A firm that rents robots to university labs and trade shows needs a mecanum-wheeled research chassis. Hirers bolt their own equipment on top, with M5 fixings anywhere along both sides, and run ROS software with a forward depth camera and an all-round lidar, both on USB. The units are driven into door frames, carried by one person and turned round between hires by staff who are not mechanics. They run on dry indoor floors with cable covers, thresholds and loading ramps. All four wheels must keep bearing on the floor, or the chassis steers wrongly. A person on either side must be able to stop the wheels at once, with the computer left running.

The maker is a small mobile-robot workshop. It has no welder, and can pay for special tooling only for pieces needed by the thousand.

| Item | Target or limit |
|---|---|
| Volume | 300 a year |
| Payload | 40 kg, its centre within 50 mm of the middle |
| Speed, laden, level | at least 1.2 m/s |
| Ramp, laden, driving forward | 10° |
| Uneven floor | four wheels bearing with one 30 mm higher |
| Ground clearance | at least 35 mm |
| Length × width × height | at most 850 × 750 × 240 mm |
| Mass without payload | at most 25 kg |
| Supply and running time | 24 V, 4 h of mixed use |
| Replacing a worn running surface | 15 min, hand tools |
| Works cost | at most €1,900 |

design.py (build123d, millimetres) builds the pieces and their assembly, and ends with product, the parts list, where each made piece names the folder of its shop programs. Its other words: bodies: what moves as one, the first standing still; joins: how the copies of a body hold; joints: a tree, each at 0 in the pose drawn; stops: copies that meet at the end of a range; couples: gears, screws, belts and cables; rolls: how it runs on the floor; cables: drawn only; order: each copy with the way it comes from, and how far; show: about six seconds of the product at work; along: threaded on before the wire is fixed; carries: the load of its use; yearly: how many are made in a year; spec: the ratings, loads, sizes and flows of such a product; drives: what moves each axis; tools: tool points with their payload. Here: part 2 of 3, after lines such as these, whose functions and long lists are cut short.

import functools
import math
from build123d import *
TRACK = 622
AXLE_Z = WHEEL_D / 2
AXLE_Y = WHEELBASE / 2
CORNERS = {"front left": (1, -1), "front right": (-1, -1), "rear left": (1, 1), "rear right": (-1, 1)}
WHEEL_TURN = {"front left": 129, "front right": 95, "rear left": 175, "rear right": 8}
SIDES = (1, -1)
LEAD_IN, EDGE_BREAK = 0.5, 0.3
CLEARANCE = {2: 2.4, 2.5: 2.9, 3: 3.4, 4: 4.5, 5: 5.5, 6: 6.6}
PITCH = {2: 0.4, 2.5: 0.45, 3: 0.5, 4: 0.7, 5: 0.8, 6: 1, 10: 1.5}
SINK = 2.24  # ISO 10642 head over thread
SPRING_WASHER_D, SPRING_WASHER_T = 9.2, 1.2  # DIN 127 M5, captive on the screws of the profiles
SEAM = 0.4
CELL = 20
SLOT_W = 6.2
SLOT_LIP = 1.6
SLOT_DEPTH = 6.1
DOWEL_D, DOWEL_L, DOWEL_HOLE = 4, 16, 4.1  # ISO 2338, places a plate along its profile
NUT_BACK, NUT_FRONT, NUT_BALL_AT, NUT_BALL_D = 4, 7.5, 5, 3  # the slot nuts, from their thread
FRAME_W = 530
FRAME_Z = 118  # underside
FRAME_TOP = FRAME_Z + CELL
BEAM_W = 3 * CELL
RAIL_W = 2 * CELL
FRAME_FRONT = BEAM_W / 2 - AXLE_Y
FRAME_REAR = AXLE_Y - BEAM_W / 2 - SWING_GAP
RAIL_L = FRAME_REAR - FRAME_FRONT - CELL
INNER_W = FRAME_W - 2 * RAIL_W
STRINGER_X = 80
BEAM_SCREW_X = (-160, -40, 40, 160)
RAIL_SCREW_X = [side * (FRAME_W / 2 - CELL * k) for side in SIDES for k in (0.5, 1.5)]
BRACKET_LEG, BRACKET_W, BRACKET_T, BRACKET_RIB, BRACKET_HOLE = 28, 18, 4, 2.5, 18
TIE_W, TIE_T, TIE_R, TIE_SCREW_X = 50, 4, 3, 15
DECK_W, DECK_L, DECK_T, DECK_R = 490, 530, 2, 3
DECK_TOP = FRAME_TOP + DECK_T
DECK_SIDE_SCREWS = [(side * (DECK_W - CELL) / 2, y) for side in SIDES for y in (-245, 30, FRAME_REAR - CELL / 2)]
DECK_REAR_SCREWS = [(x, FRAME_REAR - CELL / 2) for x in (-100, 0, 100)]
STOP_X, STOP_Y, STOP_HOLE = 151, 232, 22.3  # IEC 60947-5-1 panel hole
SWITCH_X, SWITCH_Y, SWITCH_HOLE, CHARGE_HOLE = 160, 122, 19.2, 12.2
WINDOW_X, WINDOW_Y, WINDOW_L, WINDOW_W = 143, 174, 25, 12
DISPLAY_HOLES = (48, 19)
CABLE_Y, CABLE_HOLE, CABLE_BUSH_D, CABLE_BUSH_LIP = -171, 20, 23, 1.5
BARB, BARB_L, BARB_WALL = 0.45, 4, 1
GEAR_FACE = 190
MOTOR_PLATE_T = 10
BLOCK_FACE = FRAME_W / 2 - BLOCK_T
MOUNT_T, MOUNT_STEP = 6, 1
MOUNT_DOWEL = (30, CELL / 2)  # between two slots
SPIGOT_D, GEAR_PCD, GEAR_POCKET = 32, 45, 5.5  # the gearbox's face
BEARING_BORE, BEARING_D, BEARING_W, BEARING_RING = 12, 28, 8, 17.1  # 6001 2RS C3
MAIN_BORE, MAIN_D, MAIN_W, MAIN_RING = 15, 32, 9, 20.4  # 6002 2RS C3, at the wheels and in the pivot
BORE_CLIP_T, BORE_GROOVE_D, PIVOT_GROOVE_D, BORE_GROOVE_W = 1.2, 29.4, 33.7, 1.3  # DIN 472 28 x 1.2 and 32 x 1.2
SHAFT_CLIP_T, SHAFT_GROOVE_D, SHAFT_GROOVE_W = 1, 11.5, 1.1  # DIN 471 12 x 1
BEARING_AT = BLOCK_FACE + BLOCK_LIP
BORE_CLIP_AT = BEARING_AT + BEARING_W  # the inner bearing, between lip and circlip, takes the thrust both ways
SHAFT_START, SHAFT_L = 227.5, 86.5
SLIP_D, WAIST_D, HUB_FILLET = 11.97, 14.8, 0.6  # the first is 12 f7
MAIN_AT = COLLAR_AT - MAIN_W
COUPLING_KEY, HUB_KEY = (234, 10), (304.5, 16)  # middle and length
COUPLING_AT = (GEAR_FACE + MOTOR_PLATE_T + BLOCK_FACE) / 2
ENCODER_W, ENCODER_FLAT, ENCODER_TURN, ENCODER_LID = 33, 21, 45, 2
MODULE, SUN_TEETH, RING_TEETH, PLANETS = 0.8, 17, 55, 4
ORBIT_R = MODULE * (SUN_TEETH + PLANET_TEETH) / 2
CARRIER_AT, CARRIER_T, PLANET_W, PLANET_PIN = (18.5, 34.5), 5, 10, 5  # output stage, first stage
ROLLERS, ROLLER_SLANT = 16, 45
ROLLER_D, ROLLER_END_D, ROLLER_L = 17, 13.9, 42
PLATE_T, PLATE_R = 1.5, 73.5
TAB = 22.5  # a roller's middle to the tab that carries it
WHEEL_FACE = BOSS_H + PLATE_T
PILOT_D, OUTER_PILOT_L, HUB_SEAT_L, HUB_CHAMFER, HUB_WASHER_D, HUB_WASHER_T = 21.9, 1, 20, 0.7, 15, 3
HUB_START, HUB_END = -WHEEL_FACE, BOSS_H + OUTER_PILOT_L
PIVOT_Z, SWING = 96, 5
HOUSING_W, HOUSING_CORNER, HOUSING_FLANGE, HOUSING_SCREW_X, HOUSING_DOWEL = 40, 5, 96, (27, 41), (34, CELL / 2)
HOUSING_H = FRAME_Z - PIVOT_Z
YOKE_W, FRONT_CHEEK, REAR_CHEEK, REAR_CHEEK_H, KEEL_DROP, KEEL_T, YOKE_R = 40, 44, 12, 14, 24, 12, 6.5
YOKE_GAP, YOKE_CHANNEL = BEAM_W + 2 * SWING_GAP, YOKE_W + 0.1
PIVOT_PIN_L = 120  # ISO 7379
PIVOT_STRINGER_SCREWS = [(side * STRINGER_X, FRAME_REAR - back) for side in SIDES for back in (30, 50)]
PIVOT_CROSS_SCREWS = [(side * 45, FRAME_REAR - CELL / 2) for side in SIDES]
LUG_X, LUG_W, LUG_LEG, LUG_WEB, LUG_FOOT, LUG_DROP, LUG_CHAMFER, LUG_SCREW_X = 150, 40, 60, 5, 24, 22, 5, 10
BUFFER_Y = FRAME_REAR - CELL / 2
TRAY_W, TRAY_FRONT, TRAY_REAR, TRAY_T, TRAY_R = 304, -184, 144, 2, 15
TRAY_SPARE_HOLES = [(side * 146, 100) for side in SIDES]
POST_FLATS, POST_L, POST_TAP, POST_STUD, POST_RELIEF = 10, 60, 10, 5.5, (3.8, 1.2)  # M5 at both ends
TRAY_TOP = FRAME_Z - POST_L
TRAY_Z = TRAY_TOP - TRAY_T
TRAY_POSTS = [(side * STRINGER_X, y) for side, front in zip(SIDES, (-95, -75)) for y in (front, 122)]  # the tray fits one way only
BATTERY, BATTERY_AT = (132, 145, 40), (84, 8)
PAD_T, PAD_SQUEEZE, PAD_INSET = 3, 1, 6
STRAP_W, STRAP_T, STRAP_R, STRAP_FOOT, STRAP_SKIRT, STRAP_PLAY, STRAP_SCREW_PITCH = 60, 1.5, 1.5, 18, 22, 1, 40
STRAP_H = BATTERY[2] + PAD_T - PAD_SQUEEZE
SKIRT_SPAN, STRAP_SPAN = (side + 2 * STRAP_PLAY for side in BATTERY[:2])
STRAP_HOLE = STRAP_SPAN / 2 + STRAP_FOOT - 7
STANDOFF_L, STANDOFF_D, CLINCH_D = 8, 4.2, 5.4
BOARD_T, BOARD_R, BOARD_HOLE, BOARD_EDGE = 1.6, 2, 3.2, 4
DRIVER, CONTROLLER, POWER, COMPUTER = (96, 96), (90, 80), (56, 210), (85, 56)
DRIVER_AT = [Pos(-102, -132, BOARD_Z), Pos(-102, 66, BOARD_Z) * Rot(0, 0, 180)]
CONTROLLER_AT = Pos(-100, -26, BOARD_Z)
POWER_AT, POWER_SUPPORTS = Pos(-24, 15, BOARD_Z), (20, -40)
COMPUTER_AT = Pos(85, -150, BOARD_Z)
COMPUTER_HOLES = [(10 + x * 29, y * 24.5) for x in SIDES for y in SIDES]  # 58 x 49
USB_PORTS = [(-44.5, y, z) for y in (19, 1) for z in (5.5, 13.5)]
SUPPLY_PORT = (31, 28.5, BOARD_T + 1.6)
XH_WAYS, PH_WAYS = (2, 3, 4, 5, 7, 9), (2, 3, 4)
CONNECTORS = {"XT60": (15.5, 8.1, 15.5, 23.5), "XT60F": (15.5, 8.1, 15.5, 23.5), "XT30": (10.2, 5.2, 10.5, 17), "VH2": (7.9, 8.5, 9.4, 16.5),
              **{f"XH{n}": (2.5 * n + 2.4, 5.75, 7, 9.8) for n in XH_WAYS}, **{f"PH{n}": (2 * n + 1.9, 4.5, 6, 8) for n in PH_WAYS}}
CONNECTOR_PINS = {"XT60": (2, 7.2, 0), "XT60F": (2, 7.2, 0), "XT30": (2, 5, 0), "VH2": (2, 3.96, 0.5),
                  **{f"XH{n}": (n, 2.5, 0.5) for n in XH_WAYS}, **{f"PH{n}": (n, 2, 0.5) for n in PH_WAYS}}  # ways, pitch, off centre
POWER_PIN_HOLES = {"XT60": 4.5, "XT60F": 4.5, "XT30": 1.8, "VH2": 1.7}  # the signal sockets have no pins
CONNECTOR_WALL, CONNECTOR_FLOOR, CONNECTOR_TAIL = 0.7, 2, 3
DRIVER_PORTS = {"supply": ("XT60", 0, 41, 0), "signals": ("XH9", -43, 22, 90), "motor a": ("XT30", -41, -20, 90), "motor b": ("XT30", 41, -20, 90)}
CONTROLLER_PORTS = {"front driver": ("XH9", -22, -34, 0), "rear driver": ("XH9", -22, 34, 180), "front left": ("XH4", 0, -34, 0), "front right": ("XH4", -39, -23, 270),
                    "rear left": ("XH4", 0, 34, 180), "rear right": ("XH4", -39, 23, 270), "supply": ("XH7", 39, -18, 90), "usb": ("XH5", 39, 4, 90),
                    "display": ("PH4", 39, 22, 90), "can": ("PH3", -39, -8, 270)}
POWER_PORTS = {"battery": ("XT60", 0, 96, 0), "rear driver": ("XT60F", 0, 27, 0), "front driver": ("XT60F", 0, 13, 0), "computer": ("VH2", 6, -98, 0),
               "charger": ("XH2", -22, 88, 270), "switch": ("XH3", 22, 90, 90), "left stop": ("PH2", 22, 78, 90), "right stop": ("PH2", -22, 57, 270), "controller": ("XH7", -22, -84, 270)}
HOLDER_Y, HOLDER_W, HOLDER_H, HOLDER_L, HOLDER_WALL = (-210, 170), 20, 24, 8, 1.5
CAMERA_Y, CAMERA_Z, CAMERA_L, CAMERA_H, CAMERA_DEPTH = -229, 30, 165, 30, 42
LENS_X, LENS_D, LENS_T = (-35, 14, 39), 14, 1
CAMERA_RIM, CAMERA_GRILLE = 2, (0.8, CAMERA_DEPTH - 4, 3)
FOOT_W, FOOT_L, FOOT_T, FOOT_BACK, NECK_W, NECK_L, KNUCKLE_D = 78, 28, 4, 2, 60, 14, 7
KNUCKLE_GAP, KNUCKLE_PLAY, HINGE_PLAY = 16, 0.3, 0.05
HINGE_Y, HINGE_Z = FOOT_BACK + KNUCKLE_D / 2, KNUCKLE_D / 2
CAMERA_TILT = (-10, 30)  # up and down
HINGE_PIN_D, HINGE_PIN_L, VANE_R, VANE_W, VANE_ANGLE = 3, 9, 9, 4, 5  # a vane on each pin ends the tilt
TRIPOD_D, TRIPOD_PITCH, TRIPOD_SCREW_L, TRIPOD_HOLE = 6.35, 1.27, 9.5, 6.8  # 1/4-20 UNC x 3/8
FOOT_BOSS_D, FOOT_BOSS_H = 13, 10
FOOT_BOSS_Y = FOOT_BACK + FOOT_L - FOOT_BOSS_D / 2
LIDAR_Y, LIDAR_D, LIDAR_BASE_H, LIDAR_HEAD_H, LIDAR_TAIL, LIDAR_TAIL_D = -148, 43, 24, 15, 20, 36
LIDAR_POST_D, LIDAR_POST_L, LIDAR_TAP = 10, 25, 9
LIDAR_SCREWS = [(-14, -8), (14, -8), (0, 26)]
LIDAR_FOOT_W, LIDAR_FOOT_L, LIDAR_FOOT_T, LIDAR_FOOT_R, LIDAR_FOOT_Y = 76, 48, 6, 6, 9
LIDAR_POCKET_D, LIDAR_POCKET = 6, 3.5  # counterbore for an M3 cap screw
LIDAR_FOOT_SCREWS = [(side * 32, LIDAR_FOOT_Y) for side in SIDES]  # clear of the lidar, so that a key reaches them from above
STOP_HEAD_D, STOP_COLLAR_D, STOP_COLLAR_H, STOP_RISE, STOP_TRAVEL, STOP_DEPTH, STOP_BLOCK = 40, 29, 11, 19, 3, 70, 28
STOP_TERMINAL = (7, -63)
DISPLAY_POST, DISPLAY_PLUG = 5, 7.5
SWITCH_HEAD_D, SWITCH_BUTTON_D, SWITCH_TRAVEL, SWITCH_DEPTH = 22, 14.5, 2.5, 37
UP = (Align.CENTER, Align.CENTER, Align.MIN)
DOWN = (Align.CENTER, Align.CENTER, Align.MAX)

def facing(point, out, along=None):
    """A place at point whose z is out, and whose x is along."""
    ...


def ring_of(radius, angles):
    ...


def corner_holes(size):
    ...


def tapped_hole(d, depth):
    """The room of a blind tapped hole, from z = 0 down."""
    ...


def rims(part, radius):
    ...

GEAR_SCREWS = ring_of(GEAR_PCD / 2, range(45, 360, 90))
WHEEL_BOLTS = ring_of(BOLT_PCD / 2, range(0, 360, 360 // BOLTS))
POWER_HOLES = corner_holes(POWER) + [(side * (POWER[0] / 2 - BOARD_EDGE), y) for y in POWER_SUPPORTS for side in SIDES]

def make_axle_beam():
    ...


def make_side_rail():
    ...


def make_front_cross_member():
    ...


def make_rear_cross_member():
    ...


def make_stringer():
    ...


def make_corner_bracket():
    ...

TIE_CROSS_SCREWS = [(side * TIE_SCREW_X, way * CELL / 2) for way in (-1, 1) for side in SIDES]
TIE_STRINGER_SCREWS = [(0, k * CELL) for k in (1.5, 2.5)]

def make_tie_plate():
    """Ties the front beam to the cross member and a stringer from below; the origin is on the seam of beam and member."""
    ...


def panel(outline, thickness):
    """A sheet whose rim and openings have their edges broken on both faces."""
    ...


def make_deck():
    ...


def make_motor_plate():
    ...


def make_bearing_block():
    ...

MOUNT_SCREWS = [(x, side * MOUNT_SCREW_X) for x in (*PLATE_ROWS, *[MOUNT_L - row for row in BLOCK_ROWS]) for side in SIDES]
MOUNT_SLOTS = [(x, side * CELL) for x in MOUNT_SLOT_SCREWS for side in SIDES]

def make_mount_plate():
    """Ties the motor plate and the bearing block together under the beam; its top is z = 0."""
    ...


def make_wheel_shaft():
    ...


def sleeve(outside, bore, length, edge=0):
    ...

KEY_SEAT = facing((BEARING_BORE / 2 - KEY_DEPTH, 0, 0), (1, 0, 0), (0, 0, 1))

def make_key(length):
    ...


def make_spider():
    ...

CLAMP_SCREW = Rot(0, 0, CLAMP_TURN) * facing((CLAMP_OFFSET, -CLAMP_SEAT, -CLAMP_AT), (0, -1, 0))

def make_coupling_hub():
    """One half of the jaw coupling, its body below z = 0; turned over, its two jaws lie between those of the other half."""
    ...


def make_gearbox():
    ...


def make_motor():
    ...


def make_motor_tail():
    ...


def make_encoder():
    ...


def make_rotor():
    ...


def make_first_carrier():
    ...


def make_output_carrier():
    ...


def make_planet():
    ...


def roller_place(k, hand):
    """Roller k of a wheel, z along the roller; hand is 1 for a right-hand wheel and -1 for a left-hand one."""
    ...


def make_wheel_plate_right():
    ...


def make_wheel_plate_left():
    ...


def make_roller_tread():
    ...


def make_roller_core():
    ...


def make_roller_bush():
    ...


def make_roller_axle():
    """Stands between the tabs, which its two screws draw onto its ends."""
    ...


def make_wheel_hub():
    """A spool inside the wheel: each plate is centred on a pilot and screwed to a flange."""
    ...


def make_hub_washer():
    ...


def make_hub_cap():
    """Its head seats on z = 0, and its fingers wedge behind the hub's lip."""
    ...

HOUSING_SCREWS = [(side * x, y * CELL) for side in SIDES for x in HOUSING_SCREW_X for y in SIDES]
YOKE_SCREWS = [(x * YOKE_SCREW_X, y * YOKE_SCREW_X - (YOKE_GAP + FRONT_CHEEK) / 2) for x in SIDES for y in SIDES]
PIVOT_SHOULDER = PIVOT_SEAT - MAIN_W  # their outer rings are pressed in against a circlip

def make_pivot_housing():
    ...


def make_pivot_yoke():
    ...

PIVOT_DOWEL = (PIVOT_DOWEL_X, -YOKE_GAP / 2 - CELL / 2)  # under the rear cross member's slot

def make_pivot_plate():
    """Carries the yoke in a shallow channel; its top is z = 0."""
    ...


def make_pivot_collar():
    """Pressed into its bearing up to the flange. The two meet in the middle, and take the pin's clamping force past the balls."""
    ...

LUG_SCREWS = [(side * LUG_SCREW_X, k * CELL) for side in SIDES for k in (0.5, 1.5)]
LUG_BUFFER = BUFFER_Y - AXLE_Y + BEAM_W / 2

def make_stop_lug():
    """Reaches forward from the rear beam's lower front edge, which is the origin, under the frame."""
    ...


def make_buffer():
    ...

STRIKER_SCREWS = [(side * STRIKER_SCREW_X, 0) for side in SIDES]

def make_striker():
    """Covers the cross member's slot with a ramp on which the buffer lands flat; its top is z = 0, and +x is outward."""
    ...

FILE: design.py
def make_pivot_pin():
    """ISO 7379 shoulder screw, 12 x 120, M10."""
    with BuildPart() as pin:
        Cylinder(18 / 2, 9, align=UP)
        Cylinder(SLIP_D / 2, PIVOT_PIN_L, align=DOWN)
        chamfer(rims(pin, SLIP_D / 2)[0], LEAD_IN)
        Cylinder(10 / 2, PIVOT_PIN_L + 16, align=DOWN)
        with BuildSketch(Plane.XY.offset(9)):
            RegularPolygon(3, 6, major_radius=False)
        extrude(amount=-5, mode=Mode.SUBTRACT)
    return pin.part


# ---------------------------------------------------------------- tray, battery and boards
def on(place, spots):
    return [place * Pos(*spot) for spot in spots]


BOARD_POSTS = [p for place in DRIVER_AT for p in on(place, corner_holes(DRIVER))] + on(CONTROLLER_AT, corner_holes(CONTROLLER)) + on(POWER_AT, POWER_HOLES)
COMPUTER_POSTS = on(COMPUTER_AT, COMPUTER_HOLES)
STRAP_SCREWS = [(BATTERY_AT[0] + x * STRAP_SCREW_PITCH / 2, BATTERY_AT[1] + y * STRAP_HOLE) for x in SIDES for y in SIDES]
TRAY_HOLES = {STANDOFF_D: [(p.position.X, p.position.Y) for p in BOARD_POSTS + COMPUTER_POSTS], CLINCH_D: STRAP_SCREWS, CLEARANCE[5]: TRAY_POSTS,
              CLEARANCE[3]: TRAY_SPARE_HOLES}


def tray_outline():
    with BuildSketch(mode=Mode.PRIVATE) as outline:
        with Locations((0, (TRAY_FRONT + TRAY_REAR) / 2)):
            RectangleRounded(TRAY_W, TRAY_REAR - TRAY_FRONT, TRAY_R)
        for d, spots in TRAY_HOLES.items():
            with Locations(*spots):
                Circle(d / 2, mode=Mode.SUBTRACT)
    return outline.sketch


def make_tray():
    return panel(tray_outline(), TRAY_T)


def make_tray_post():
    """Screwed into a slot nut by its stud, which points to -z."""
    with BuildPart() as post:
        with BuildSketch():
            RegularPolygon(POST_FLATS / 2, 6, major_radius=False)
        extrude(amount=POST_L)
        Cylinder(POST_RELIEF[0] / 2, POST_RELIEF[1], align=DOWN)
        with Locations((0, 0, -POST_RELIEF[1])):
            Cylinder(5 / 2, POST_STUD - POST_RELIEF[1], align=DOWN)
        chamfer(post.edges().group_by(Axis.Z)[0], LEAD_IN)
        add(Pos(0, 0, POST_L) * tapped_hole(5, POST_TAP), mode=Mode.SUBTRACT)
    return post.part


def make_battery():
    with BuildPart() as pack:
        Box(*BATTERY, align=UP)
        fillet(pack.edges(), 4)
    return pack.part


def make_battery_pad():
    with BuildPart() as pad:
        with BuildSketch():
            RectangleRounded(BATTERY[0] - 2 * PAD_INSET, BATTERY[1] - 2 * PAD_INSET, PAD_INSET)
        extrude(amount=PAD_T)
    return pad.part


def make_battery_strap():
    """A hat section over the battery, along x, with a skirt down each of the other two sides."""
    inner, outer, end = STRAP_SPAN / 2, STRAP_SPAN / 2 + STRAP_T, STRAP_SPAN / 2 + STRAP_FOOT
    with BuildPart() as strap:
        with BuildSketch(Plane.XZ) as section:
            Polygon((0, STRAP_H), (inner, STRAP_H), (inner, 0), (end, 0), (end, STRAP_T), (outer, STRAP_T), (outer, STRAP_H + STRAP_T), (0, STRAP_H + STRAP_T), align=None)
            for corner, radius in (((inner, STRAP_H), STRAP_R), ((outer, STRAP_T), STRAP_R), ((inner, 0), STRAP_R + STRAP_T), ((outer, STRAP_H + STRAP_T), STRAP_R + STRAP_T)):
                fillet(section.vertices().sort_by_distance(corner)[0], radius)
            mirror(about=Plane.YZ)
        extrude(amount=STRAP_W / 2, both=True)
        side, hem = SKIRT_SPAN / 2, STRAP_H - STRAP_SKIRT
        with BuildSketch(Plane.YZ) as skirts:
            Polygon((0, STRAP_H), (side, STRAP_H), (side, hem), (side + STRAP_T, hem), (side + STRAP_T, STRAP_H + STRAP_T), (0, STRAP_H + STRAP_T), align=None)
            for corner, radius in (((side, STRAP_H), STRAP_R), ((side + STRAP_T, STRAP_H + STRAP_T), STRAP_R + STRAP_T)):
                fillet(skirts.vertices().sort_by_distance(corner)[0], radius)
            mirror(about=Plane.YZ)
        extrude(amount=STRAP_W / 2, both=True)
        with GridLocations(2 * STRAP_HOLE, STRAP_SCREW_PITCH, 2, 2):
            Hole(CLEARANCE[4] / 2)
    return strap.part


def pins_of(kind):
    ways, pitch, offset = CONNECTOR_PINS[kind]
    return [Pos(pitch * (k - (ways - 1) / 2), offset) for k in range(ways)]


def bare_board(size, holes, ports):
    with BuildPart() as board:
        with BuildSketch():
            RectangleRounded(*size, BOARD_R)
            with Locations(*holes):
                Circle(BOARD_HOLE / 2, mode=Mode.SUBTRACT)
            for kind, x, y, turn in ports.values():
                if kind in POWER_PIN_HOLES:
                    with Locations(Pos(x, y) * Rot(0, 0, turn)), Locations(*pins_of(kind)):
                        Circle(POWER_PIN_HOLES[kind] / 2, mode=Mode.SUBTRACT)
        extrude(amount=BOARD_T)
    return board.part


def make_driver_board():
    return bare_board(DRIVER, corner_holes(DRIVER), DRIVER_PORTS)


def make_controller_board():
    return bare_board(CONTROLLER, corner_holes(CONTROLLER), CONTROLLER_PORTS)


def make_power_board():
    return bare_board(POWER, POWER_HOLES, POWER_PORTS)


def keyed_outline(kind, inset):
    length, width = CONNECTORS[kind][:2]
    with BuildSketch(mode=Mode.PRIVATE) as outline:
        Rectangle(length - 2 * inset, width - 2 * inset)
        corners = outline.vertices().group_by(Axis.X)[0] if kind.startswith("XT") else outline.vertices().group_by(Axis.Y)[-1]
        chamfer(corners, width / 4 - inset / 2)  # it goes in one way round
    return outline.sketch


def make_socket(kind):
    with BuildPart() as socket:
        extrude(keyed_outline(kind, 0), amount=CONNECTORS[kind][2])
        extrude(Pos(0, 0, CONNECTOR_FLOOR) * keyed_outline(kind, CONNECTOR_WALL), amount=CONNECTORS[kind][2], mode=Mode.SUBTRACT)
        if kind in POWER_PIN_HOLES:
            with Locations(*pins_of(kind)):
                Cylinder(POWER_PIN_HOLES[kind] / 2 - 0.1, CONNECTOR_TAIL, align=DOWN)
    return socket.part


def make_plug(kind):
    socket_h, mated_h = CONNECTORS[kind][2:]
    with BuildPart() as plug:
        extrude(Pos(0, 0, CONNECTOR_FLOOR) * keyed_outline(kind, CONNECTOR_WALL), amount=socket_h - CONNECTOR_FLOOR)
        extrude(Pos(0, 0, socket_h) * keyed_outline(kind, 0), amount=mated_h - socket_h)
    return plug.part


USB_A = (12, 12, 4.5)  # USB type A plug: reach, width, thickness
USB_C = (8.3, 6.5, 2.4)  # USB type C plug: width, reach, thickness
USB_C_BODY = (12, 12, 6.5)
USB_GRIP = 0.03  # the socket's spring fingers stand this far into the plug


def make_computer():
    with BuildPart() as computer:
        with BuildSketch():
            RectangleRounded(*COMPUTER, 3)
            with Locations(*COMPUTER_HOLES):
                Circle(2.7 / 2, mode=Mode.SUBTRACT)
        extrude(amount=BOARD_T)
        with Locations((0, 0, BOARD_T)):
            for x, y, size in ((-36, 19, (17, 14, 16)), (-36, 1, (17, 14, 16)), (-34, -18, (21, 16, 13.5)), (10, -24.5, (51, 5, 8.5)), (SUPPLY_PORT[0], SUPPLY_PORT[1] - 3.5, (9, 7, 3.2)), (12, 0, (30, 30, 3))):
                with Locations((x, y)):  # USB, USB, network, header, supply socket, heat sink
                    Box(*size, align=UP)
            with Locations((12, 0)), GridLocations(4, 0, 8, 1):
                Box(1.2, 30, 11, align=UP)
        with Locations(*USB_PORTS):
            Box(*USB_A[:2], USB_A[2] - USB_GRIP, align=(Align.MIN, Align.CENTER, Align.CENTER), mode=Mode.SUBTRACT)
        with Locations(SUPPLY_PORT):
            Box(*USB_C[:2], USB_C[2] - USB_GRIP, align=(Align.CENTER, Align.MAX, Align.CENTER), mode=Mode.SUBTRACT)
    return computer.part


def make_supply_plug():
    """Angled: its lead leaves upward."""
    with BuildPart() as plug:
        Box(*USB_C_BODY, align=(Align.CENTER, Align.MIN, Align.CENTER))
        fillet(plug.edges().filter_by(Axis.Y), 1.5)
        Box(*USB_C, align=(Align.CENTER, Align.MAX, Align.CENTER))
    return plug.part


def make_usb_plug(grip=18):
    with BuildPart() as plug:
        Box(grip, 15, 7.5, align=(Align.MAX, Align.CENTER, Align.CENTER))
        fillet(plug.edges().filter_by(Axis.X), 1.5)
        Box(*USB_A, align=(Align.MIN, Align.CENTER, Align.CENTER))
    return plug.part


# ---------------------------------------------------------------- sensors and buttons: the deck's top is z = 0
GRILLES = [(side * (CAMERA_L - CAMERA_GRILLE[0]) / 2, CAMERA_DEPTH / 2, CAMERA_Z) for side in SIDES]
CAMERA_HINGE = facing((0, HINGE_Y, HINGE_Z), (1, 0, 0), (0, 1, 0))


def hinge_pins(play=0, tilt=(0, 0)):
    """The foot's two pins with their vanes; with play and tilt, the room that they take in the camera's knuckles."""
    start = FOOT_W / 4 - HINGE_PIN_L - play
    forward, back = (ring_of(VANE_R + play, [90 + way * VANE_ANGLE - end])[0] for way, end in zip(SIDES, tilt))
    with BuildPart(mode=Mode.PRIVATE) as pins:
        with BuildSketch(Plane(CAMERA_HINGE).offset(start)) as pin:
            Circle(HINGE_PIN_D / 2 + play)
        extrude(pin.sketch, amount=HINGE_PIN_L + play)
        with BuildSketch(Plane(CAMERA_HINGE).offset(start)) as vane:
            with BuildLine():
                Polyline(forward, (0, 0), back)
                RadiusArc(forward, back, VANE_R + play)
            make_face()
        extrude(vane.sketch, amount=VANE_W + 2 * play, dir=(1, 0, 0))
        mirror(about=Plane.YZ)
    return pins.part


def make_camera():
    with BuildPart() as camera:
        with BuildSketch(Plane.XZ):
            with Locations((0, CAMERA_Z)):
                SlotOverall(CAMERA_L, CAMERA_H)
        extrude(amount=-CAMERA_DEPTH)
        fillet(camera.edges().filter_by(Plane.XZ), 1.5)
        with BuildSketch(Plane.XZ), Locations((0, CAMERA_Z)):
            SlotOverall(CAMERA_L - 2 * CAMERA_RIM, CAMERA_H - 2 * CAMERA_RIM)
            SlotOverall(CAMERA_L - 2 * (CAMERA_RIM + SEAM), CAMERA_H - 2 * (CAMERA_RIM + SEAM), mode=Mode.SUBTRACT)
        extrude(amount=-SEAM, mode=Mode.SUBTRACT)  # the front panel's seam
        with Locations(*[facing((x, 0, CAMERA_Z), (0, -1, 0)) for x in LENS_X]):
            Hole(LENS_D / 2, LENS_T)
        with Locations(facing((LENS_X[0] + 13, 0, CAMERA_Z + 5), (0, -1, 0))):
            Hole(1.5, 3)  # proximity sensor
        with Locations(*GRILLES):
            Box(*CAMERA_GRILLE, mode=Mode.SUBTRACT)  # microphone slots
        with Locations((0, FOOT_BACK, CAMERA_Z - CAMERA_H / 2)):
            Box(NECK_W, NECK_L, CAMERA_Z - CAMERA_H / 2 - KNUCKLE_D - KNUCKLE_PLAY, align=(Align.CENTER, Align.MIN, Align.MAX))
        for side in SIDES:
            with BuildSketch(Plane(CAMERA_HINGE).offset(side * KNUCKLE_GAP / 2)):
                Circle(KNUCKLE_D / 2 - KNUCKLE_PLAY)
                Rectangle(KNUCKLE_D - 2 * KNUCKLE_PLAY, KNUCKLE_D, align=(Align.CENTER, Align.MIN))
            extrude(amount=side * (FOOT_W / 4 - KNUCKLE_GAP / 2 - HINGE_PLAY))
        add(hinge_pins(HINGE_PLAY, CAMERA_TILT), mode=Mode.SUBTRACT)
    return camera.part


def make_camera_foot():
    with BuildPart() as foot:
        with BuildSketch() as plan:
            with Locations((0, HINGE_Y)):
                Rectangle(FOOT_W, FOOT_L - KNUCKLE_D / 2, align=(Align.CENTER, Align.MIN))
            fillet(plan.vertices().group_by(Axis.Y)[-1], 4)
            with Locations((0, FOOT_BACK)):
                Rectangle(FOOT_W / 2, 2 * KNUCKLE_D, mode=Mode.SUBTRACT)
        extrude(amount=FOOT_T)
        with Locations(*[facing((side * FOOT_W / 2, HINGE_Y, HINGE_Z), (side, 0, 0)) for side in SIDES]):
            Cylinder(KNUCKLE_D / 2, FOOT_W / 4, align=DOWN)
        add(hinge_pins())
        with Locations((0, FOOT_BOSS_Y)):
            Cylinder(FOOT_BOSS_D / 2, FOOT_BOSS_H, align=UP)
            Hole(TRIPOD_D / 2)
    return foot.part


def make_camera_lens():
    with BuildPart() as lens:
        Cylinder(LENS_D / 2, LENS_T, align=DOWN)
    return lens.part


def make_camera_grille():
    with BuildPart() as grille:
        Box(*CAMERA_GRILLE)
    return grille.part


def make_lidar_base():
    with BuildPart() as base:
        with BuildSketch():
            Circle(LIDAR_D / 2)
            with Locations((0, LIDAR_TAIL)):
                Circle(LIDAR_TAIL_D / 2)
            lean = math.asin((LIDAR_D - LIDAR_TAIL_D) / 2 / LIDAR_TAIL)
            flank = [(d / 2 * math.cos(lean), y + d / 2 * math.sin(lean)) for d, y in ((LIDAR_D, 0), (LIDAR_TAIL_D, LIDAR_TAIL))]
            Polygon(*flank, *[(-x, y) for x, y in reversed(flank)], align=None)
        extrude(amount=LIDAR_BASE_H)
        fillet(base.edges().group_by(Axis.Z)[0], 1)
        with Locations(*LIDAR_SCREWS):
            Hole(3 / 2, LIDAR_TAP)
    return base.part


def make_lidar_head():
    with BuildPart() as head:
        Cylinder(LIDAR_D / 2 - 0.3, LIDAR_HEAD_H, align=UP)
        fillet(head.edges().group_by(Axis.Z)[-1], 1)
    return head.part


def make_lidar_post():
    return sleeve(LIDAR_POST_D, CLEARANCE[3], LIDAR_POST_L)


def make_lidar_foot():
    """Screwed from above to the deck or to the top of a tall payload; a notch clears the cable bush."""
    with BuildPart() as foot:
        with BuildSketch():
            with Locations((0, LIDAR_FOOT_Y)):
                RectangleRounded(LIDAR_FOOT_W, LIDAR_FOOT_L, LIDAR_FOOT_R)
            with Locations((0, CABLE_Y - LIDAR_Y)):
                Circle(CABLE_BUSH_D / 2 + 1, mode=Mode.SUBTRACT)
        extrude(amount=LIDAR_FOOT_T)
        with Locations(*[facing((x, y, 0), (0, 0, -1)) for x, y in LIDAR_SCREWS]):
            CounterBoreHole(CLEARANCE[3] / 2, LIDAR_POCKET_D / 2, LIDAR_POCKET)
        with Locations(*[(x, y, LIDAR_FOOT_T) for x, y in LIDAR_FOOT_SCREWS]):
            Hole(CLEARANCE[4] / 2)
    return foot.part


def barb(neck, grip):
    """Half the section of a catch that snaps behind a wall of thickness grip, from z = 0 down."""
    return [(neck - BARB_WALL, 0), (neck - BARB_WALL, -grip - BARB_L), (neck - 0.2, -grip - BARB_L), (neck + BARB, -grip - 0.4), (neck + BARB, -grip), (neck, -grip), (neck, 0)]


def make_cable_bush():
    with BuildPart() as bush:
        with BuildSketch(Plane.XZ):
            Polygon(*barb(CABLE_HOLE / 2 - 0.05, DECK_T), (CABLE_BUSH_D / 2, 0), (CABLE_BUSH_D / 2, CABLE_BUSH_LIP), (CABLE_HOLE / 2 - 0.05 - BARB_WALL, CABLE_BUSH_LIP), align=None)
        revolve(axis=Axis.Z)
        fillet(bush.edges().group_by(Axis.Z)[-1], 0.8)
        with PolarLocations(0, 2, angular_range=180):
            Box(CABLE_BUSH_D, 2, DECK_T + BARB_L, align=DOWN, mode=Mode.SUBTRACT)
    return bush.part


def make_cable_holder():
    """A nylon loop with two legs that snap into slot 6; the slot's face is z = 0."""
    with BuildPart() as holder:
        with BuildSketch(Plane.YZ):
            Polygon(*barb(SLOT_W / 2 - 0.05, SLOT_LIP), align=None)
            mirror(about=Plane.YZ)
            with Locations((0, HOLDER_H / 2)):
                RectangleRounded(HOLDER_W, HOLDER_H, 2 * HOLDER_WALL)
                RectangleRounded(HOLDER_W - 2 * HOLDER_WALL, HOLDER_H - 2 * HOLDER_WALL, HOLDER_WALL, mode=Mode.SUBTRACT)
        extrude(amount=HOLDER_L / 2, both=True)
    return holder.part


def make_stop_body():
    with BuildPart() as body:
        with BuildSketch(Plane.XZ):
            Polygon((0, -13), (11, -13), (11, 0), (STOP_COLLAR_D / 2, 0), (STOP_COLLAR_D / 2, 4), (STOP_COLLAR_D / 2 - 1.5, STOP_COLLAR_H), (0, STOP_COLLAR_H), align=None)
        revolve(axis=Axis.Z)
        with Locations((0, 0, STOP_COLLAR_H)):
            Hole(9.1, 6 + STOP_TRAVEL)  # the head's stem slides here
    return body.part


def make_stop_head():
    rim = STOP_COLLAR_H + 2
    with BuildPart() as head:
        with BuildSketch(Plane.XZ) as half:
            with BuildLine():
                Polyline((0, STOP_RISE), (0, STOP_COLLAR_H - 6), (9, STOP_COLLAR_H - 6), (9, STOP_COLLAR_H + STOP_TRAVEL), (STOP_COLLAR_D / 2, STOP_COLLAR_H + STOP_TRAVEL),
                         (STOP_COLLAR_D / 2, rim), (STOP_HEAD_D / 2, rim), (STOP_HEAD_D / 2, rim + 3))
                TangentArc((0, STOP_RISE), (STOP_HEAD_D / 2, rim + 3), tangent=(1, 0))
            make_face()
            fillet(half.vertices().group_by(Axis.X)[-1], 1.2)
        revolve(axis=Axis.Z)
    return head.part


def make_stop_contacts():
    with BuildPart() as contacts:
        with Locations((0, 0, -13)):
            Box(STOP_BLOCK, STOP_BLOCK, STOP_DEPTH - 13, align=DOWN)
        fillet(contacts.edges().filter_by(Axis.Z), 2)
        with Locations(*[(side * STOP_TERMINAL[0], -STOP_BLOCK / 2 + 5, -STOP_DEPTH) for side in SIDES]):
            Hole(3, 2)  # terminal screws
        with Locations(*[(side * STOP_TERMINAL[0], -STOP_BLOCK / 2, STOP_TERMINAL[1]) for side in SIDES]):
            Box(4.5, 4, 4.5, mode=Mode.SUBTRACT)  # the wires go in here
    return contacts.part


def make_panel_nut(thread, flats, height):
    with BuildPart() as nut:
        with BuildSketch(Plane.XY.offset(-DECK_T)):
            RegularPolygon(flats / 2, 6, major_radius=False)
            Circle(thread / 2, mode=Mode.SUBTRACT)
        extrude(amount=-height)
    return nut.part


def make_switch_body():
    with BuildPart() as body:
        Cylinder(SWITCH_HEAD_D / 2, 2, align=UP)
        chamfer(body.edges().group_by(Axis.Z)[-1], 0.8)
        Cylinder(19 / 2, 16, align=DOWN)
        Cylinder(17 / 2, SWITCH_DEPTH - 7, align=DOWN)
        with GridLocations(9.5, 0, 2, 1):
            Box(0.5, 2.8, SWITCH_DEPTH, align=DOWN)  # tabs
        with Locations((0, 0, -0.6 - SWITCH_TRAVEL)):
            Cylinder(SWITCH_BUTTON_D / 2 + 0.1, 9, align=UP, mode=Mode.SUBTRACT)
    return body.part


def make_switch_button():
    with BuildPart() as button:
        with Locations((0, 0, -0.5)):
            Cylinder(SWITCH_BUTTON_D / 2, 2.8, align=UP)
        fillet(button.edges().group_by(Axis.Z)[-1], 0.25)
    return button.part


def make_charge_socket():
    with BuildPart() as socket:
        Cylinder(13.8 / 2, 2, align=UP)
        chamfer(socket.edges().group_by(Axis.Z)[-1], LEAD_IN)
        Cylinder(12 / 2, 14, align=DOWN)
        with Locations((0, 0, 2)):
            Hole(6.3 / 2, 10)  # for a 5.5 x 2.1 plug
        Cylinder(1, 10, align=DOWN)
        with GridLocations(4, 0, 2, 1), Locations((0, 0, -14)):
            Box(0.4, 2.2, 4.5, align=DOWN)  # tags
    return socket.part


def make_display():
    with BuildPart() as display:
        with Locations((0, 0, -DISPLAY_POST)):
            Box(DISPLAY_HOLES[0] + 6, DISPLAY_HOLES[1] + 6, BOARD_T, align=DOWN)
            Box(WINDOW_L + 8, WINDOW_W + 2, DISPLAY_POST - 0.3, align=UP)
            Box(*CONNECTORS["PH4"][:2], DISPLAY_PLUG, align=DOWN)
            with GridLocations(*DISPLAY_HOLES, 2, 2):
                Cylinder(2, DISPLAY_POST, align=UP)
        with GridLocations(*DISPLAY_HOLES, 2, 2):
            Hole(2 / 2)
    return display.part

# ---------------------------------------------------------------- standard parts
def make_screw(standard, d, length):
    head_d, head_h, key = {"ISO4762": {3: (5.5, 3, 2.5), 4: (7, 4, 3), 5: (8.5, 5, 4)}, "ISO7380": {3: (5.7, 1.65, 2), 4: (7.6, 2.2, 2.5), 5: (9.5, 2.75, 3), TRIPOD_D: (11.1, 3.35, 4)},
                           "ISO10642": {4: (SINK * 4, 0, 2.5), 6: (SINK * 6, 0, 4)}, "ISO7045": {2: (4, 1.6, 1.3), 2.5: (5, 2.1, 1.6), 3: (5.6, 2.4, 2)},
                           "ultra-low": {4: (7.6, 0.9, 2)}}[standard][d]
    tip = [(0, head_h), (0, -length), (0.4 * d, -length), (d / 2, 0.1 * d - length)]
    with BuildPart() as screw:
        with BuildSketch(Plane.XZ):
            with BuildLine():
                if standard == "ISO10642":
                    Polyline(*tip, (d / 2, (d - head_d) / 2), (head_d / 2, 0), close=True)
                elif standard in ("ISO4762", "ultra-low"):
                    Polyline(*tip, (d / 2, 0), (head_d / 2, 0), (head_d / 2, 0.9 * head_h), (0.45 * head_d, head_h), close=True)
                else:
                    Polyline((0.24 * head_d, head_h), *tip, (d / 2, 0), (head_d / 2, 0), (head_d / 2, 0.2 * head_h))
                    RadiusArc((0.24 * head_d, head_h), (head_d / 2, 0.2 * head_h), 0.55 * head_d)
            make_face()
        revolve(axis=Axis.Z)
        with BuildSketch(Plane.XY.offset(head_h)):
            if standard == "ISO7045":
                with PolarLocations(0, 2, angular_range=180):
                    Rectangle(1.2 * key, 0.3 * key)
            else:
                RegularPolygon(key / 2, 6, major_radius=False)
        extrude(amount=-0.45 * d, mode=Mode.SUBTRACT)
    return screw.part


def make_sems_screw(standard, length):
    """An M5 screw with its captive spring washer, which bears on z = 0."""
    with BuildPart() as screw:
        add(Pos(0, 0, SPRING_WASHER_T) * make_screw(standard, 5, length))
        Cylinder(SPRING_WASHER_D / 2, SPRING_WASHER_T, align=UP)
    return screw.part


def make_slot_nut(d):
    """Drop-in nut for slot 6, which a sprung ball on the slot's floor keeps in its place; its shoulders are z = 0, the slot runs along x."""
    with BuildPart() as nut:
        with BuildSketch(Plane.YZ.offset(-NUT_BACK)):
            Polygon((-4, 0), (-4, -2.1), (-3, -3.1), (3, -3.1), (4, -2.1), (4, 0), (2.9, 0), (2.9, 1.3), (-2.9, 1.3), (-2.9, 0), align=None)
        extrude(amount=NUT_BACK + NUT_FRONT)
        with Locations((NUT_BALL_AT, 0, SLOT_LIP - SLOT_DEPTH + NUT_BALL_D / 2)):
            Sphere(NUT_BALL_D / 2)
        Hole(d / 2)
    return nut.part


def make_dowel():
    with BuildPart() as dowel:
        Cylinder(DOWEL_D / 2, DOWEL_L, align=UP)
        chamfer(dowel.edges().filter_by(GeomType.CIRCLE), 0.3)
    return dowel.part


def make_pivot_nut():
    """ISO 7040 M10."""
    flats, height, collar = 16, 8.4, 3
    with BuildPart() as nut:
        with BuildSketch():
            RegularPolygon(flats / 2, 6, major_radius=False)
        extrude(amount=height)
        with Locations((0, 0, height)):
            Cone(0.47 * flats, 0.4 * flats, collar, align=UP)
        Hole(10 / 2)
    return nut.part


def make_clinch_nut():
    with BuildPart() as nut:
        Cylinder(7.9 / 2, 2, align=UP)
        Cylinder(CLINCH_D / 2, 0.9, align=DOWN)
        Hole(4 / 2)
    return nut.part


def make_bearing_inner(bore, shoulder, width):
    return sleeve(shoulder, bore, width, 0.3)


def make_bearing_outer(outside, shoulder, width):
    with BuildPart() as ring:
        add(sleeve(outside, shoulder + 0.2, width))
        chamfer(rims(ring, outside / 2), 0.3)
        with Locations((0, 0, 0), (0, 0, width)):
            Cylinder(outside / 2 - 2, 0.6, mode=Mode.SUBTRACT)  # the seals stand back
    return ring.part


def make_shaft_circlip():
    inner = SHAFT_GROOVE_D / 2
    with BuildPart() as clip:
        with BuildSketch():
            with Locations((0, 0.35)):
                Circle(inner + 1.45)
            Rectangle(10, inner + 3.3, align=(Align.CENTER, Align.MAX))
            Circle(inner + 3.3, mode=Mode.INTERSECT)
            Circle(inner, mode=Mode.SUBTRACT)
            Rectangle(3.3, 2 * inner, align=(Align.CENTER, Align.MAX), mode=Mode.SUBTRACT)
            with Locations(*ring_of(inner + 1.6, (243, 297))):
                Circle(0.85, mode=Mode.SUBTRACT)
        extrude(amount=SHAFT_CLIP_T)
    return clip.part


def make_bore_circlip(groove):
    outer = groove / 2
    with BuildPart() as clip:
        with BuildSketch():
            Circle(outer)
            with Locations((0, -0.6)):
                Circle(outer - 2.3, mode=Mode.SUBTRACT)
            with Locations(*ring_of(outer - 2.6, (247, 293))):
                Circle(2.2)
                Circle(1, mode=Mode.SUBTRACT)
            Rectangle(5, 2 * outer, align=(Align.CENTER, Align.MAX), mode=Mode.SUBTRACT)
        extrude(amount=BORE_CLIP_T)
    return clip.part


# ---------------------------------------------------------------- where the copies lie
X, Y, Z = Vector(1, 0, 0), Vector(0, 1, 0), Vector(0, 0, 1)
FRAME_MID = FRAME_Z + CELL / 2


def spread(frames, places):
    return [frame * place for frame in frames for place in places]


def lifted(places, height):
    return [place * Pos(0, 0, height) for place in places]


def flat(spots, z=0):
    return [Pos(x, y, z) for x, y in spots]


def under_frame(spots, along):
    return [facing((x, y, FRAME_Z), -Z, along) for x, y in spots]


FLIP = Rot(180, 0, 0)
HANDS = [-side * end for side, end in CORNERS.values()]  # the top rollers point at the robot's middle
DRIVES = [facing((0, end * AXLE_Y, AXLE_Z), X * side, Y * side) for side, end in CORNERS.values()]
SPINDLES = [drive * Rot(0, 0, WHEEL_TURN[corner]) for corner, drive in zip(CORNERS, DRIVES)]
MOTORS = [drive * Pos(0, 0, GEAR_FACE) * Rot(0, 0, -hand * ENCODER_TURN) for drive, hand in zip(DRIVES, HANDS)]
OUTPUTS = lifted(SPINDLES, GEAR_FACE)
PLANET_PLACES = [Pos(x, y, -at - CARRIER_T - PLANET_W - 0.3) for at in CARRIER_AT for x, y in ring_of(ORBIT_R, range(0, 360, 360 // PLANETS))]
MOUNTS = [facing((side * GEAR_FACE, end * AXLE_Y, FRAME_Z), Z, X * side) for side, end in CORNERS.values()]
COUPLINGS = lifted(SPINDLES, COUPLING_AT)
WHEELS = lifted(SPINDLES, TRACK / 2)
ROLLER_PLACES = [wheel * roller_place(k, hand) for wheel, hand in zip(WHEELS, HANDS) for k in range(ROLLERS)]
PIVOT = Pos(0, AXLE_Y, PIVOT_Z)
PIN_AXIS = PIVOT * facing((0, 0, 0), Y, X)
PIVOT_ENDS = [PIN_AXIS * FLIP, PIN_AXIS]  # front, rear
LUGS = [Pos(side * LUG_X, AXLE_Y - BEAM_W / 2, FRAME_Z) for side in SIDES]
STRIKERS = [facing((side * LUG_X, BUFFER_Y, FRAME_Z), Z, X * side) for side in SIDES]
ROLLER_ENDS = spread(ROLLER_PLACES, [Pos(), FLIP])
BEARINGS = lifted(SPINDLES, BEARING_AT)
MAIN_BEARINGS = lifted(SPINDLES, MAIN_AT) + lifted(PIVOT_ENDS, PIVOT_SHOULDER)
DOWELS = spread(MOUNTS, [Pos(*MOUNT_DOWEL)]) + flat([(x, AXLE_Y + y) for x, y in (HOUSING_DOWEL, PIVOT_DOWEL)], FRAME_Z)

BEAMS = [Pos(0, end * AXLE_Y, FRAME_MID) for end in (-1, 1)]
CROSS_MEMBERS = [Pos(0, y, FRAME_MID) for y in (FRAME_FRONT + CELL / 2, FRAME_REAR - CELL / 2)]
RAILS = [facing((side * (FRAME_W - RAIL_W) / 2, FRAME_REAR - RAIL_L / 2, FRAME_MID), Z, Y) for side in SIDES]
STRINGERS = [facing((side * STRINGER_X, (FRAME_FRONT + FRAME_REAR) / 2, FRAME_MID), Z, Y) for side in SIDES]
BRACKET_CORNERS = [(side * x, y, side * way, back) for y, back in ((FRAME_FRONT + CELL, 1), (FRAME_REAR - CELL, -1))
                   for x, way in ((INNER_W / 2, -1), (STRINGER_X + CELL / 2, 1)) for side in SIDES]
BRACKETS = [facing((x, y, FRAME_MID), Z * way * back, X * way) for x, y, way, back in BRACKET_CORNERS]
BRACKET_FIXINGS = spread(BRACKETS, [facing((BRACKET_HOLE, 0, 0), Y, X), facing((0, BRACKET_HOLE, 0), X, Y)])
PLATE_FIXINGS_OF = {"mount": spread(MOUNTS, [Pos(x, y) * FLIP for x, y in MOUNT_SLOTS]), "housing": under_frame([(x, AXLE_Y + y) for x, y in HOUSING_SCREWS], X),
                    "lug": spread(LUGS, [Pos(x, y) * FLIP for x, y in LUG_SCREWS]), "striker": spread(STRIKERS, [Pos(x, y) * FLIP for x, y in STRIKER_SCREWS]),
                    "pivot": under_frame(PIVOT_STRINGER_SCREWS, Y) + under_frame(PIVOT_CROSS_SCREWS, X)}
PLATE_FIXINGS = [fixing for fixings in PLATE_FIXINGS_OF.values() for fixing in fixings]
BEAM_FIXINGS = [facing((x, FRAME_FRONT, FRAME_MID), Y, X) for x in BEAM_SCREW_X]
TIES = [(side * STRINGER_X, FRAME_FRONT) for side in SIDES]
TIE_FIXINGS = [fixing for x, y in TIES for spots, along in ((TIE_CROSS_SCREWS, X), (TIE_STRINGER_SCREWS, Y)) for fixing in under_frame([(x + dx, y + dy) for dx, dy in spots], along)]
TRAY_FIXINGS = under_frame(TRAY_POSTS, Y)
DECK_FIXINGS = [facing((x, y, FRAME_TOP), Z, along) for spots, along in ((DECK_SIDE_SCREWS, Y), (DECK_REAR_SCREWS, X)) for x, y in spots]
HOLDERS = under_frame([(side * STRINGER_X, y) for y in HOLDER_Y for side in SIDES], Y)
SLOT_FIXINGS = PLATE_FIXINGS + BRACKET_FIXINGS + BEAM_FIXINGS + TIE_FIXINGS + TRAY_FIXINGS

BOARDS = {"Driver board-1": (DRIVER_AT[0], DRIVER_PORTS), "Driver board-2": (DRIVER_AT[1], DRIVER_PORTS), "Controller board-1": (CONTROLLER_AT, CONTROLLER_PORTS), "Power board-1": (POWER_AT, POWER_PORTS)}
PORTS = {(board, port): (kind, place * Pos(x, y, BOARD_T) * Rot(0, 0, turn)) for board, (place, ports) in BOARDS.items() for port, (kind, x, y, turn) in ports.items()}
SOCKETS = {kind: [key for key in PORTS if PORTS[key][0] == kind] for kind in CONNECTORS}
PLUGS = {kind: [key for key in keys if key[1] != "can"] for kind, keys in SOCKETS.items()}  # the CAN socket is the user's
CAMERA = Pos(0, CAMERA_Y, DECK_TOP)
LIDAR_FOOT = Pos(0, LIDAR_Y, DECK_TOP)
LIDAR_FOOT_FIXINGS = spread([LIDAR_FOOT], flat(LIDAR_FOOT_SCREWS))
LIDAR = LIDAR_FOOT * Pos(0, 0, LIDAR_FOOT_T + LIDAR_POST_L)
STOPS = [Pos(side * STOP_X, STOP_Y, DECK_TOP) for side in SIDES]
SWITCH, CHARGE = (Pos(side * SWITCH_X, SWITCH_Y, DECK_TOP) for side in SIDES)
DISPLAY = Pos(WINDOW_X, WINDOW_Y, FRAME_TOP)
DISPLAY_SCREWS = [(x * DISPLAY_HOLES[0] / 2, y * DISPLAY_HOLES[1] / 2) for x in SIDES for y in SIDES]


def placed(piece, places):
    return [place * piece for place in places]


def connectors(make, kind, keys):
    return placed(make(kind), [PORTS[key][1] for key in keys[kind]])


if __name__ == "__main__":
    assembly = Compound(children=[
        *placed(make_axle_beam(), BEAMS),  # Axle beam
        CROSS_MEMBERS[0] * make_front_cross_member(),  # Front cross member-1
        CROSS_MEMBERS[1] * make_rear_cross_member(),  # Rear cross member-1
        *placed(make_side_rail(), RAILS),  # Side rail
        *placed(make_stringer(), STRINGERS),  # Stringer
        *placed(make_corner_bracket(), BRACKETS),  # Corner bracket
        *placed(make_slot_nut(5), lifted(SLOT_FIXINGS, -SLOT_LIP)),  # Slot nut
        *placed(make_dowel(), lifted(DOWELS, -MOUNT_T)),  # Dowel
        *placed(make_tie_plate(), flat(TIES, FRAME_Z - TIE_T)),  # Tie plate
        *placed(make_sems_screw("ISO7380", 12), lifted(PLATE_FIXINGS, MOUNT_T)),  # Plate screw
        *placed(make_sems_screw("ISO7380", 10), lifted(BRACKET_FIXINGS, BRACKET_T) + lifted(TIE_FIXINGS, TIE_T)),  # Bracket screw
        *placed(make_sems_screw("ISO4762", 20), lifted(BEAM_FIXINGS, CELL - SLOT_DEPTH)),  # Beam screw
        *placed(make_screw("ISO4762", 5, 25), [facing((x, FRAME_FRONT + SLOT_DEPTH, FRAME_MID), -Y) for x in RAIL_SCREW_X]),  # Rail screw
        *placed(make_cable_holder(), HOLDERS),  # Cable holder
        Pos(0, 0, FRAME_TOP) * make_deck(),  # Deck-1
        *placed(make_slot_nut(4), lifted(DECK_FIXINGS, -SLOT_LIP)),  # Deck nut
        *placed(make_screw("ultra-low", 4, 6), lifted(DECK_FIXINGS, DECK_T)),  # Deck screw

        *placed(make_mount_plate(), MOUNTS),  # Mount plate
        *placed(make_screw("ISO10642", 4, 16), spread(MOUNTS, flat(MOUNT_SCREWS))),  # Mount screw
        *placed(make_motor_plate(), lifted(DRIVES, GEAR_FACE)),  # Motor plate
        *placed(make_screw("ISO4762", 5, 12), spread(DRIVES, flat(GEAR_SCREWS, GEAR_FACE + MOTOR_PLATE_T - GEAR_POCKET))),  # Motor screw
        *placed(make_gearbox(), MOTORS),  # Gearbox
        *placed(make_motor(), MOTORS),  # Motor
        *placed(make_motor_tail(), MOTORS),  # Motor tail
        *placed(make_encoder(), MOTORS),  # Encoder
        *placed(make_rotor(), OUTPUTS),  # Rotor
        *placed(make_first_carrier(), OUTPUTS),  # First carrier
        *placed(make_output_carrier(), OUTPUTS),  # Output carrier
        *placed(make_planet(), spread(OUTPUTS, PLANET_PLACES)),  # Planet
        *placed(make_spider(), COUPLINGS),  # Spider
        *placed(make_coupling_hub(), spread(COUPLINGS, [Pos(), FLIP])),  # Coupling hub
        *placed(make_screw("ISO4762", 4, 12), spread(COUPLINGS, [CLAMP_SCREW, FLIP * CLAMP_SCREW])),  # Clamp screw
        *placed(make_bearing_block(), lifted(DRIVES, BLOCK_FACE)),  # Bearing block
        *placed(make_bearing_outer(BEARING_D, BEARING_RING, BEARING_W), BEARINGS),  # Bearing outer ring
        *placed(make_bearing_inner(BEARING_BORE, BEARING_RING, BEARING_W), BEARINGS),  # Bearing inner ring
        *placed(make_bearing_outer(MAIN_D, MAIN_RING, MAIN_W), MAIN_BEARINGS),  # Main bearing outer ring
        *placed(make_bearing_inner(MAIN_BORE, MAIN_RING, MAIN_W), MAIN_BEARINGS),  # Main bearing inner ring
        *placed(make_bore_circlip(BORE_GROOVE_D), lifted(DRIVES, BORE_CLIP_AT)),  # Bore circlip
        *placed(make_wheel_shaft(), lifted(SPINDLES, SHAFT_START)),  # Wheel shaft
        *placed(make_shaft_circlip(), lifted(SPINDLES, BEARING_AT - SHAFT_CLIP_T)),  # Shaft circlip
        *placed(make_key(COUPLING_KEY[1]), spread(lifted(SPINDLES, COUPLING_KEY[0]), [KEY_SEAT])),  # Coupling key
        *placed(make_key(HUB_KEY[1]), spread(lifted(SPINDLES, HUB_KEY[0]), [KEY_SEAT])),  # Hub key

        *placed(make_wheel_hub(), WHEELS),  # Wheel hub
        *placed(make_hub_washer(), lifted(WHEELS, HUB_START + HUB_SEAT_L)),  # Hub washer
        *placed(make_screw("ISO4762", 5, 12), lifted(WHEELS, HUB_START + HUB_SEAT_L + HUB_WASHER_T)),  # Hub screw
        *placed(make_wheel_plate_right(), spread([w for w, hand in zip(WHEELS, HANDS) if hand > 0], [FLIP, Pos()])),  # Wheel plate right
        *placed(make_wheel_plate_left(), spread([w for w, hand in zip(WHEELS, HANDS) if hand < 0], [FLIP, Pos()])),  # Wheel plate left
        *placed(make_screw("ISO7380", 4, 8), spread(spread(WHEELS, [FLIP, Pos()]), flat(WHEEL_BOLTS, WHEEL_FACE))),  # Wheel screw
        *placed(make_hub_cap(), lifted(WHEELS, HUB_END)),  # Hub cap
        *placed(make_roller_tread(), ROLLER_PLACES),  # Roller tread
        *placed(make_roller_core(), ROLLER_PLACES),  # Roller core
        *placed(make_roller_bush(), lifted(ROLLER_ENDS, ROLLER_L / 2)),  # Roller bush
        *placed(make_roller_axle(), ROLLER_PLACES),  # Roller axle
        *placed(make_screw("ISO7380", 3, 8), lifted(ROLLER_ENDS, TAB + PLATE_T)),  # Roller screw

        Pos(0, AXLE_Y, FRAME_Z) * make_pivot_plate(),  # Pivot plate-1
        PIVOT * make_pivot_yoke(),  # Pivot yoke-1
        *placed(make_screw("ISO10642", 6, 20), spread([PIVOT], flat(YOKE_SCREWS, HOUSING_H))),  # Yoke screw
        PIVOT * make_pivot_housing(),  # Pivot housing-1
        *placed(make_bore_circlip(PIVOT_GROOVE_D), lifted(PIVOT_ENDS, PIVOT_SHOULDER - BORE_CLIP_T)),  # Pivot circlip
        *placed(make_pivot_collar(), PIVOT_ENDS),  # Pivot collar
        PIVOT_ENDS[0] * Pos(0, 0, YOKE_GAP / 2 + FRONT_CHEEK) * make_pivot_pin(),  # Pivot pin-1
        PIN_AXIS * Pos(0, 0, YOKE_GAP / 2 + REAR_CHEEK) * sleeve(20, 10.5, 2),  # Pivot washer-1
        PIN_AXIS * Pos(0, 0, YOKE_GAP / 2 + REAR_CHEEK + 2) * make_pivot_nut(),  # Pivot nut-1
        *placed(make_stop_lug(), LUGS),  # Stop lug
        *placed(make_buffer(), spread(LUGS, [Pos(0, LUG_BUFFER, -LUG_DROP)])),  # Buffer
        *placed(make_striker(), STRIKERS),  # Striker

        Pos(0, 0, TRAY_Z) * make_tray(),  # Tray-1
        *placed(make_tray_post(), TRAY_FIXINGS),  # Tray post
        *placed(make_screw("ISO4762", 5, 10), lifted(TRAY_FIXINGS, POST_L + TRAY_T)),  # Tray screw
        Pos(*BATTERY_AT, TRAY_TOP) * make_battery_pad(),  # Battery pad-1
        Pos(*BATTERY_AT, TRAY_TOP + PAD_T - PAD_SQUEEZE) * make_battery(),  # Battery-1
        facing((*BATTERY_AT, TRAY_TOP), Z, Y) * make_battery_strap(),  # Battery strap-1
        *placed(make_clinch_nut(), spread(flat(STRAP_SCREWS, TRAY_Z) + lifted(LIDAR_FOOT_FIXINGS, -DECK_T), [FLIP])),  # Clinch nut
        *placed(make_screw("ISO7380", 4, 6), flat(STRAP_SCREWS, TRAY_TOP + STRAP_T)),  # Strap screw
        *placed(sleeve(STANDOFF_D, 3, STANDOFF_L), lifted(BOARD_POSTS, -STANDOFF_L)),  # Board standoff
        *placed(make_screw("ISO7045", 3, 6), lifted(BOARD_POSTS, BOARD_T)),  # Board screw
        *placed(make_driver_board(), DRIVER_AT),  # Driver board
        CONTROLLER_AT * make_controller_board(),  # Controller board-1
        POWER_AT * make_power_board(),  # Power board-1
        *connectors(make_socket, "XT60", SOCKETS),  # XT60 socket
        *connectors(make_plug, "XT60", PLUGS),  # XT60 plug
        *connectors(make_socket, "XT60F", SOCKETS),  # XT60F socket
        *connectors(make_plug, "XT60F", PLUGS),  # XT60F plug
        *connectors(make_socket, "XT30", SOCKETS),  # XT30 socket
        *connectors(make_plug, "XT30", PLUGS),  # XT30 plug
        *connectors(make_socket, "VH2", SOCKETS),  # VH2 socket
        *connectors(make_plug, "VH2", PLUGS),  # VH2 plug
        *connectors(make_socket, "XH2", SOCKETS),  # XH2 socket
        *connectors(make_plug, "XH2", PLUGS),  # XH2 plug
        *connectors(make_socket, "XH3", SOCKETS),  # XH3 socket
        *connectors(make_plug, "XH3", PLUGS),  # XH3 plug
        *connectors(make_socket, "XH4", SOCKETS),  # XH4 socket
        *connectors(make_plug, "XH4", PLUGS),  # XH4 plug
        *connectors(make_socket, "XH5", SOCKETS),  # XH5 socket
        *connectors(make_plug, "XH5", PLUGS),  # XH5 plug
        *connectors(make_socket, "XH7", SOCKETS),  # XH7 socket
        *connectors(make_plug, "XH7", PLUGS),  # XH7 plug
        *connectors(make_socket, "XH9", SOCKETS),  # XH9 socket
        *connectors(make_plug, "XH9", PLUGS),  # XH9 plug
        *connectors(make_socket, "PH2", SOCKETS),  # PH2 socket
        *connectors(make_plug, "PH2", PLUGS),  # PH2 plug
        *connectors(make_socket, "PH3", SOCKETS),  # PH3 socket
        *connectors(make_socket, "PH4", SOCKETS),  # PH4 socket
        *connectors(make_plug, "PH4", PLUGS),  # PH4 plug
        *placed(sleeve(STANDOFF_D, 2.5, STANDOFF_L), lifted(COMPUTER_POSTS, -STANDOFF_L)),  # Computer standoff
        COMPUTER_AT * make_computer(),  # Computer-1
        *placed(make_screw("ISO7045", 2.5, 6), lifted(COMPUTER_POSTS, BOARD_T)),  # Computer screw
        *placed(make_usb_plug(), on(COMPUTER_AT, USB_PORTS[1:])),  # USB plug
        COMPUTER_AT * Pos(*USB_PORTS[0]) * make_usb_plug(30),  # Gamepad receiver-1
        COMPUTER_AT * Pos(*SUPPLY_PORT) * make_supply_plug(),  # Supply plug-1

        CAMERA * make_camera(),  # Camera-1
        CAMERA * make_camera_foot(),  # Camera foot-1
        *placed(make_camera_lens(), [CAMERA * facing((x, 0, CAMERA_Z), -Y) for x in LENS_X]),  # Camera lens
        *placed(make_camera_grille(), on(CAMERA, GRILLES)),  # Camera grille
        CAMERA * Pos(0, FOOT_BOSS_Y, -DECK_T) * FLIP * make_screw("ISO7380", TRIPOD_D, TRIPOD_SCREW_L),  # Camera screw-1
        LIDAR * make_lidar_base(),  # Lidar base-1
        LIDAR * Pos(0, 0, LIDAR_BASE_H) * make_lidar_head(),  # Lidar head-1
        *placed(make_lidar_post(), spread([LIDAR], flat(LIDAR_SCREWS, -LIDAR_POST_L))),  # Lidar post
        *placed(make_screw("ISO4762", 3, 35), spread(spread([LIDAR_FOOT], flat(LIDAR_SCREWS, LIDAR_POCKET)), [FLIP])),  # Lidar screw
        LIDAR_FOOT * make_lidar_foot(),  # Lidar foot-1
        *placed(make_screw("ISO7380", 4, 12), lifted(LIDAR_FOOT_FIXINGS, LIDAR_FOOT_T)),  # Lidar foot screw
        Pos(0, CABLE_Y, DECK_TOP) * make_cable_bush(),  # Cable bush-1
        *placed(make_stop_body(), STOPS),  # Stop button body
        *placed(make_stop_head(), STOPS),  # Stop button head
        *placed(make_panel_nut(22, 26, 6), STOPS),  # Stop button nut
        *placed(make_stop_contacts(), STOPS),  # Stop button contacts
        SWITCH * make_switch_body(),  # Power switch body-1
        SWITCH * make_switch_button(),  # Power switch button-1
        SWITCH * make_panel_nut(19, 22, 3),  # Power switch nut-1
        CHARGE * make_charge_socket(),  # Charge socket-1
        CHARGE * make_panel_nut(12, 14, 4),  # Charge socket nut-1
        DISPLAY * make_display(),  # Display-1
        *placed(make_screw("ISO7045", 2, 6), spread([DISPLAY], flat(DISPLAY_SCREWS, DECK_T))),  # Display screw
    ])


# ---------------------------------------------------------------- the product
def made(folder, material, finish, **more):
    return {"folder": folder, "material": material, "finish": finish, **more}


def bought(name, material, finish, grams, **more):
    return {"bought": name, "material": material, "finish": finish, "grams": grams, **more}


def thread(male, d, start, end, pitch=None):
    return {"male": male, "d": d, "pitch": pitch or PITCH[d], "from": list(start), "to": list(end)}


EXTRUDED, MACHINED, SHEET, ANODISED = "aluminium 6063-T6", "aluminium 6061-T6", "aluminium 5052-H32", "aluminium"
GEARMOTOR = "planetary gear motor 60 mm, 24 V 100 W, 1:18, 175 rpm, 500 line encoder"
COUPLING = "clamping jaw coupling 30 x 40, bores 12 with keyway, 7 N m rated, 14 peak"
STOP_BUTTON = "low emergency stop button, metal collar, 22 mm, flat 40 mm head, twist release, 1 NC 5 A"
POWER_SWITCH = "panel push button 19 mm, latching, flush, 5 A"
CHARGE_SOCKET = "DC barrel socket, panel 5.5 x 2.1, M12, 30 V 3 A"
DEPTH_CAMERA = "structured light depth camera on a foot with a torque hinge of 0.2 N m, USB 5 V 2.5 W"
TOF_LIDAR = "360 degree time-of-flight lidar, 25 m, USB 5 V 2 W"
CONNECTOR_NAMES = {"XT60": "XT60 connector, pins on the board, 30 A", "XT60F": "XT60 connector, sleeves on the board, 30 A", "XT30": "XT30 connector, 15 A", "VH2": "JST VH connector, 2 ways, 10 A",
                   **{f"XH{n}": f"JST XH connector, {n} ways, 3 A" for n in XH_WAYS}, **{f"PH{n}": f"JST PH connector, {n} ways, 2 A" for n in PH_WAYS}}
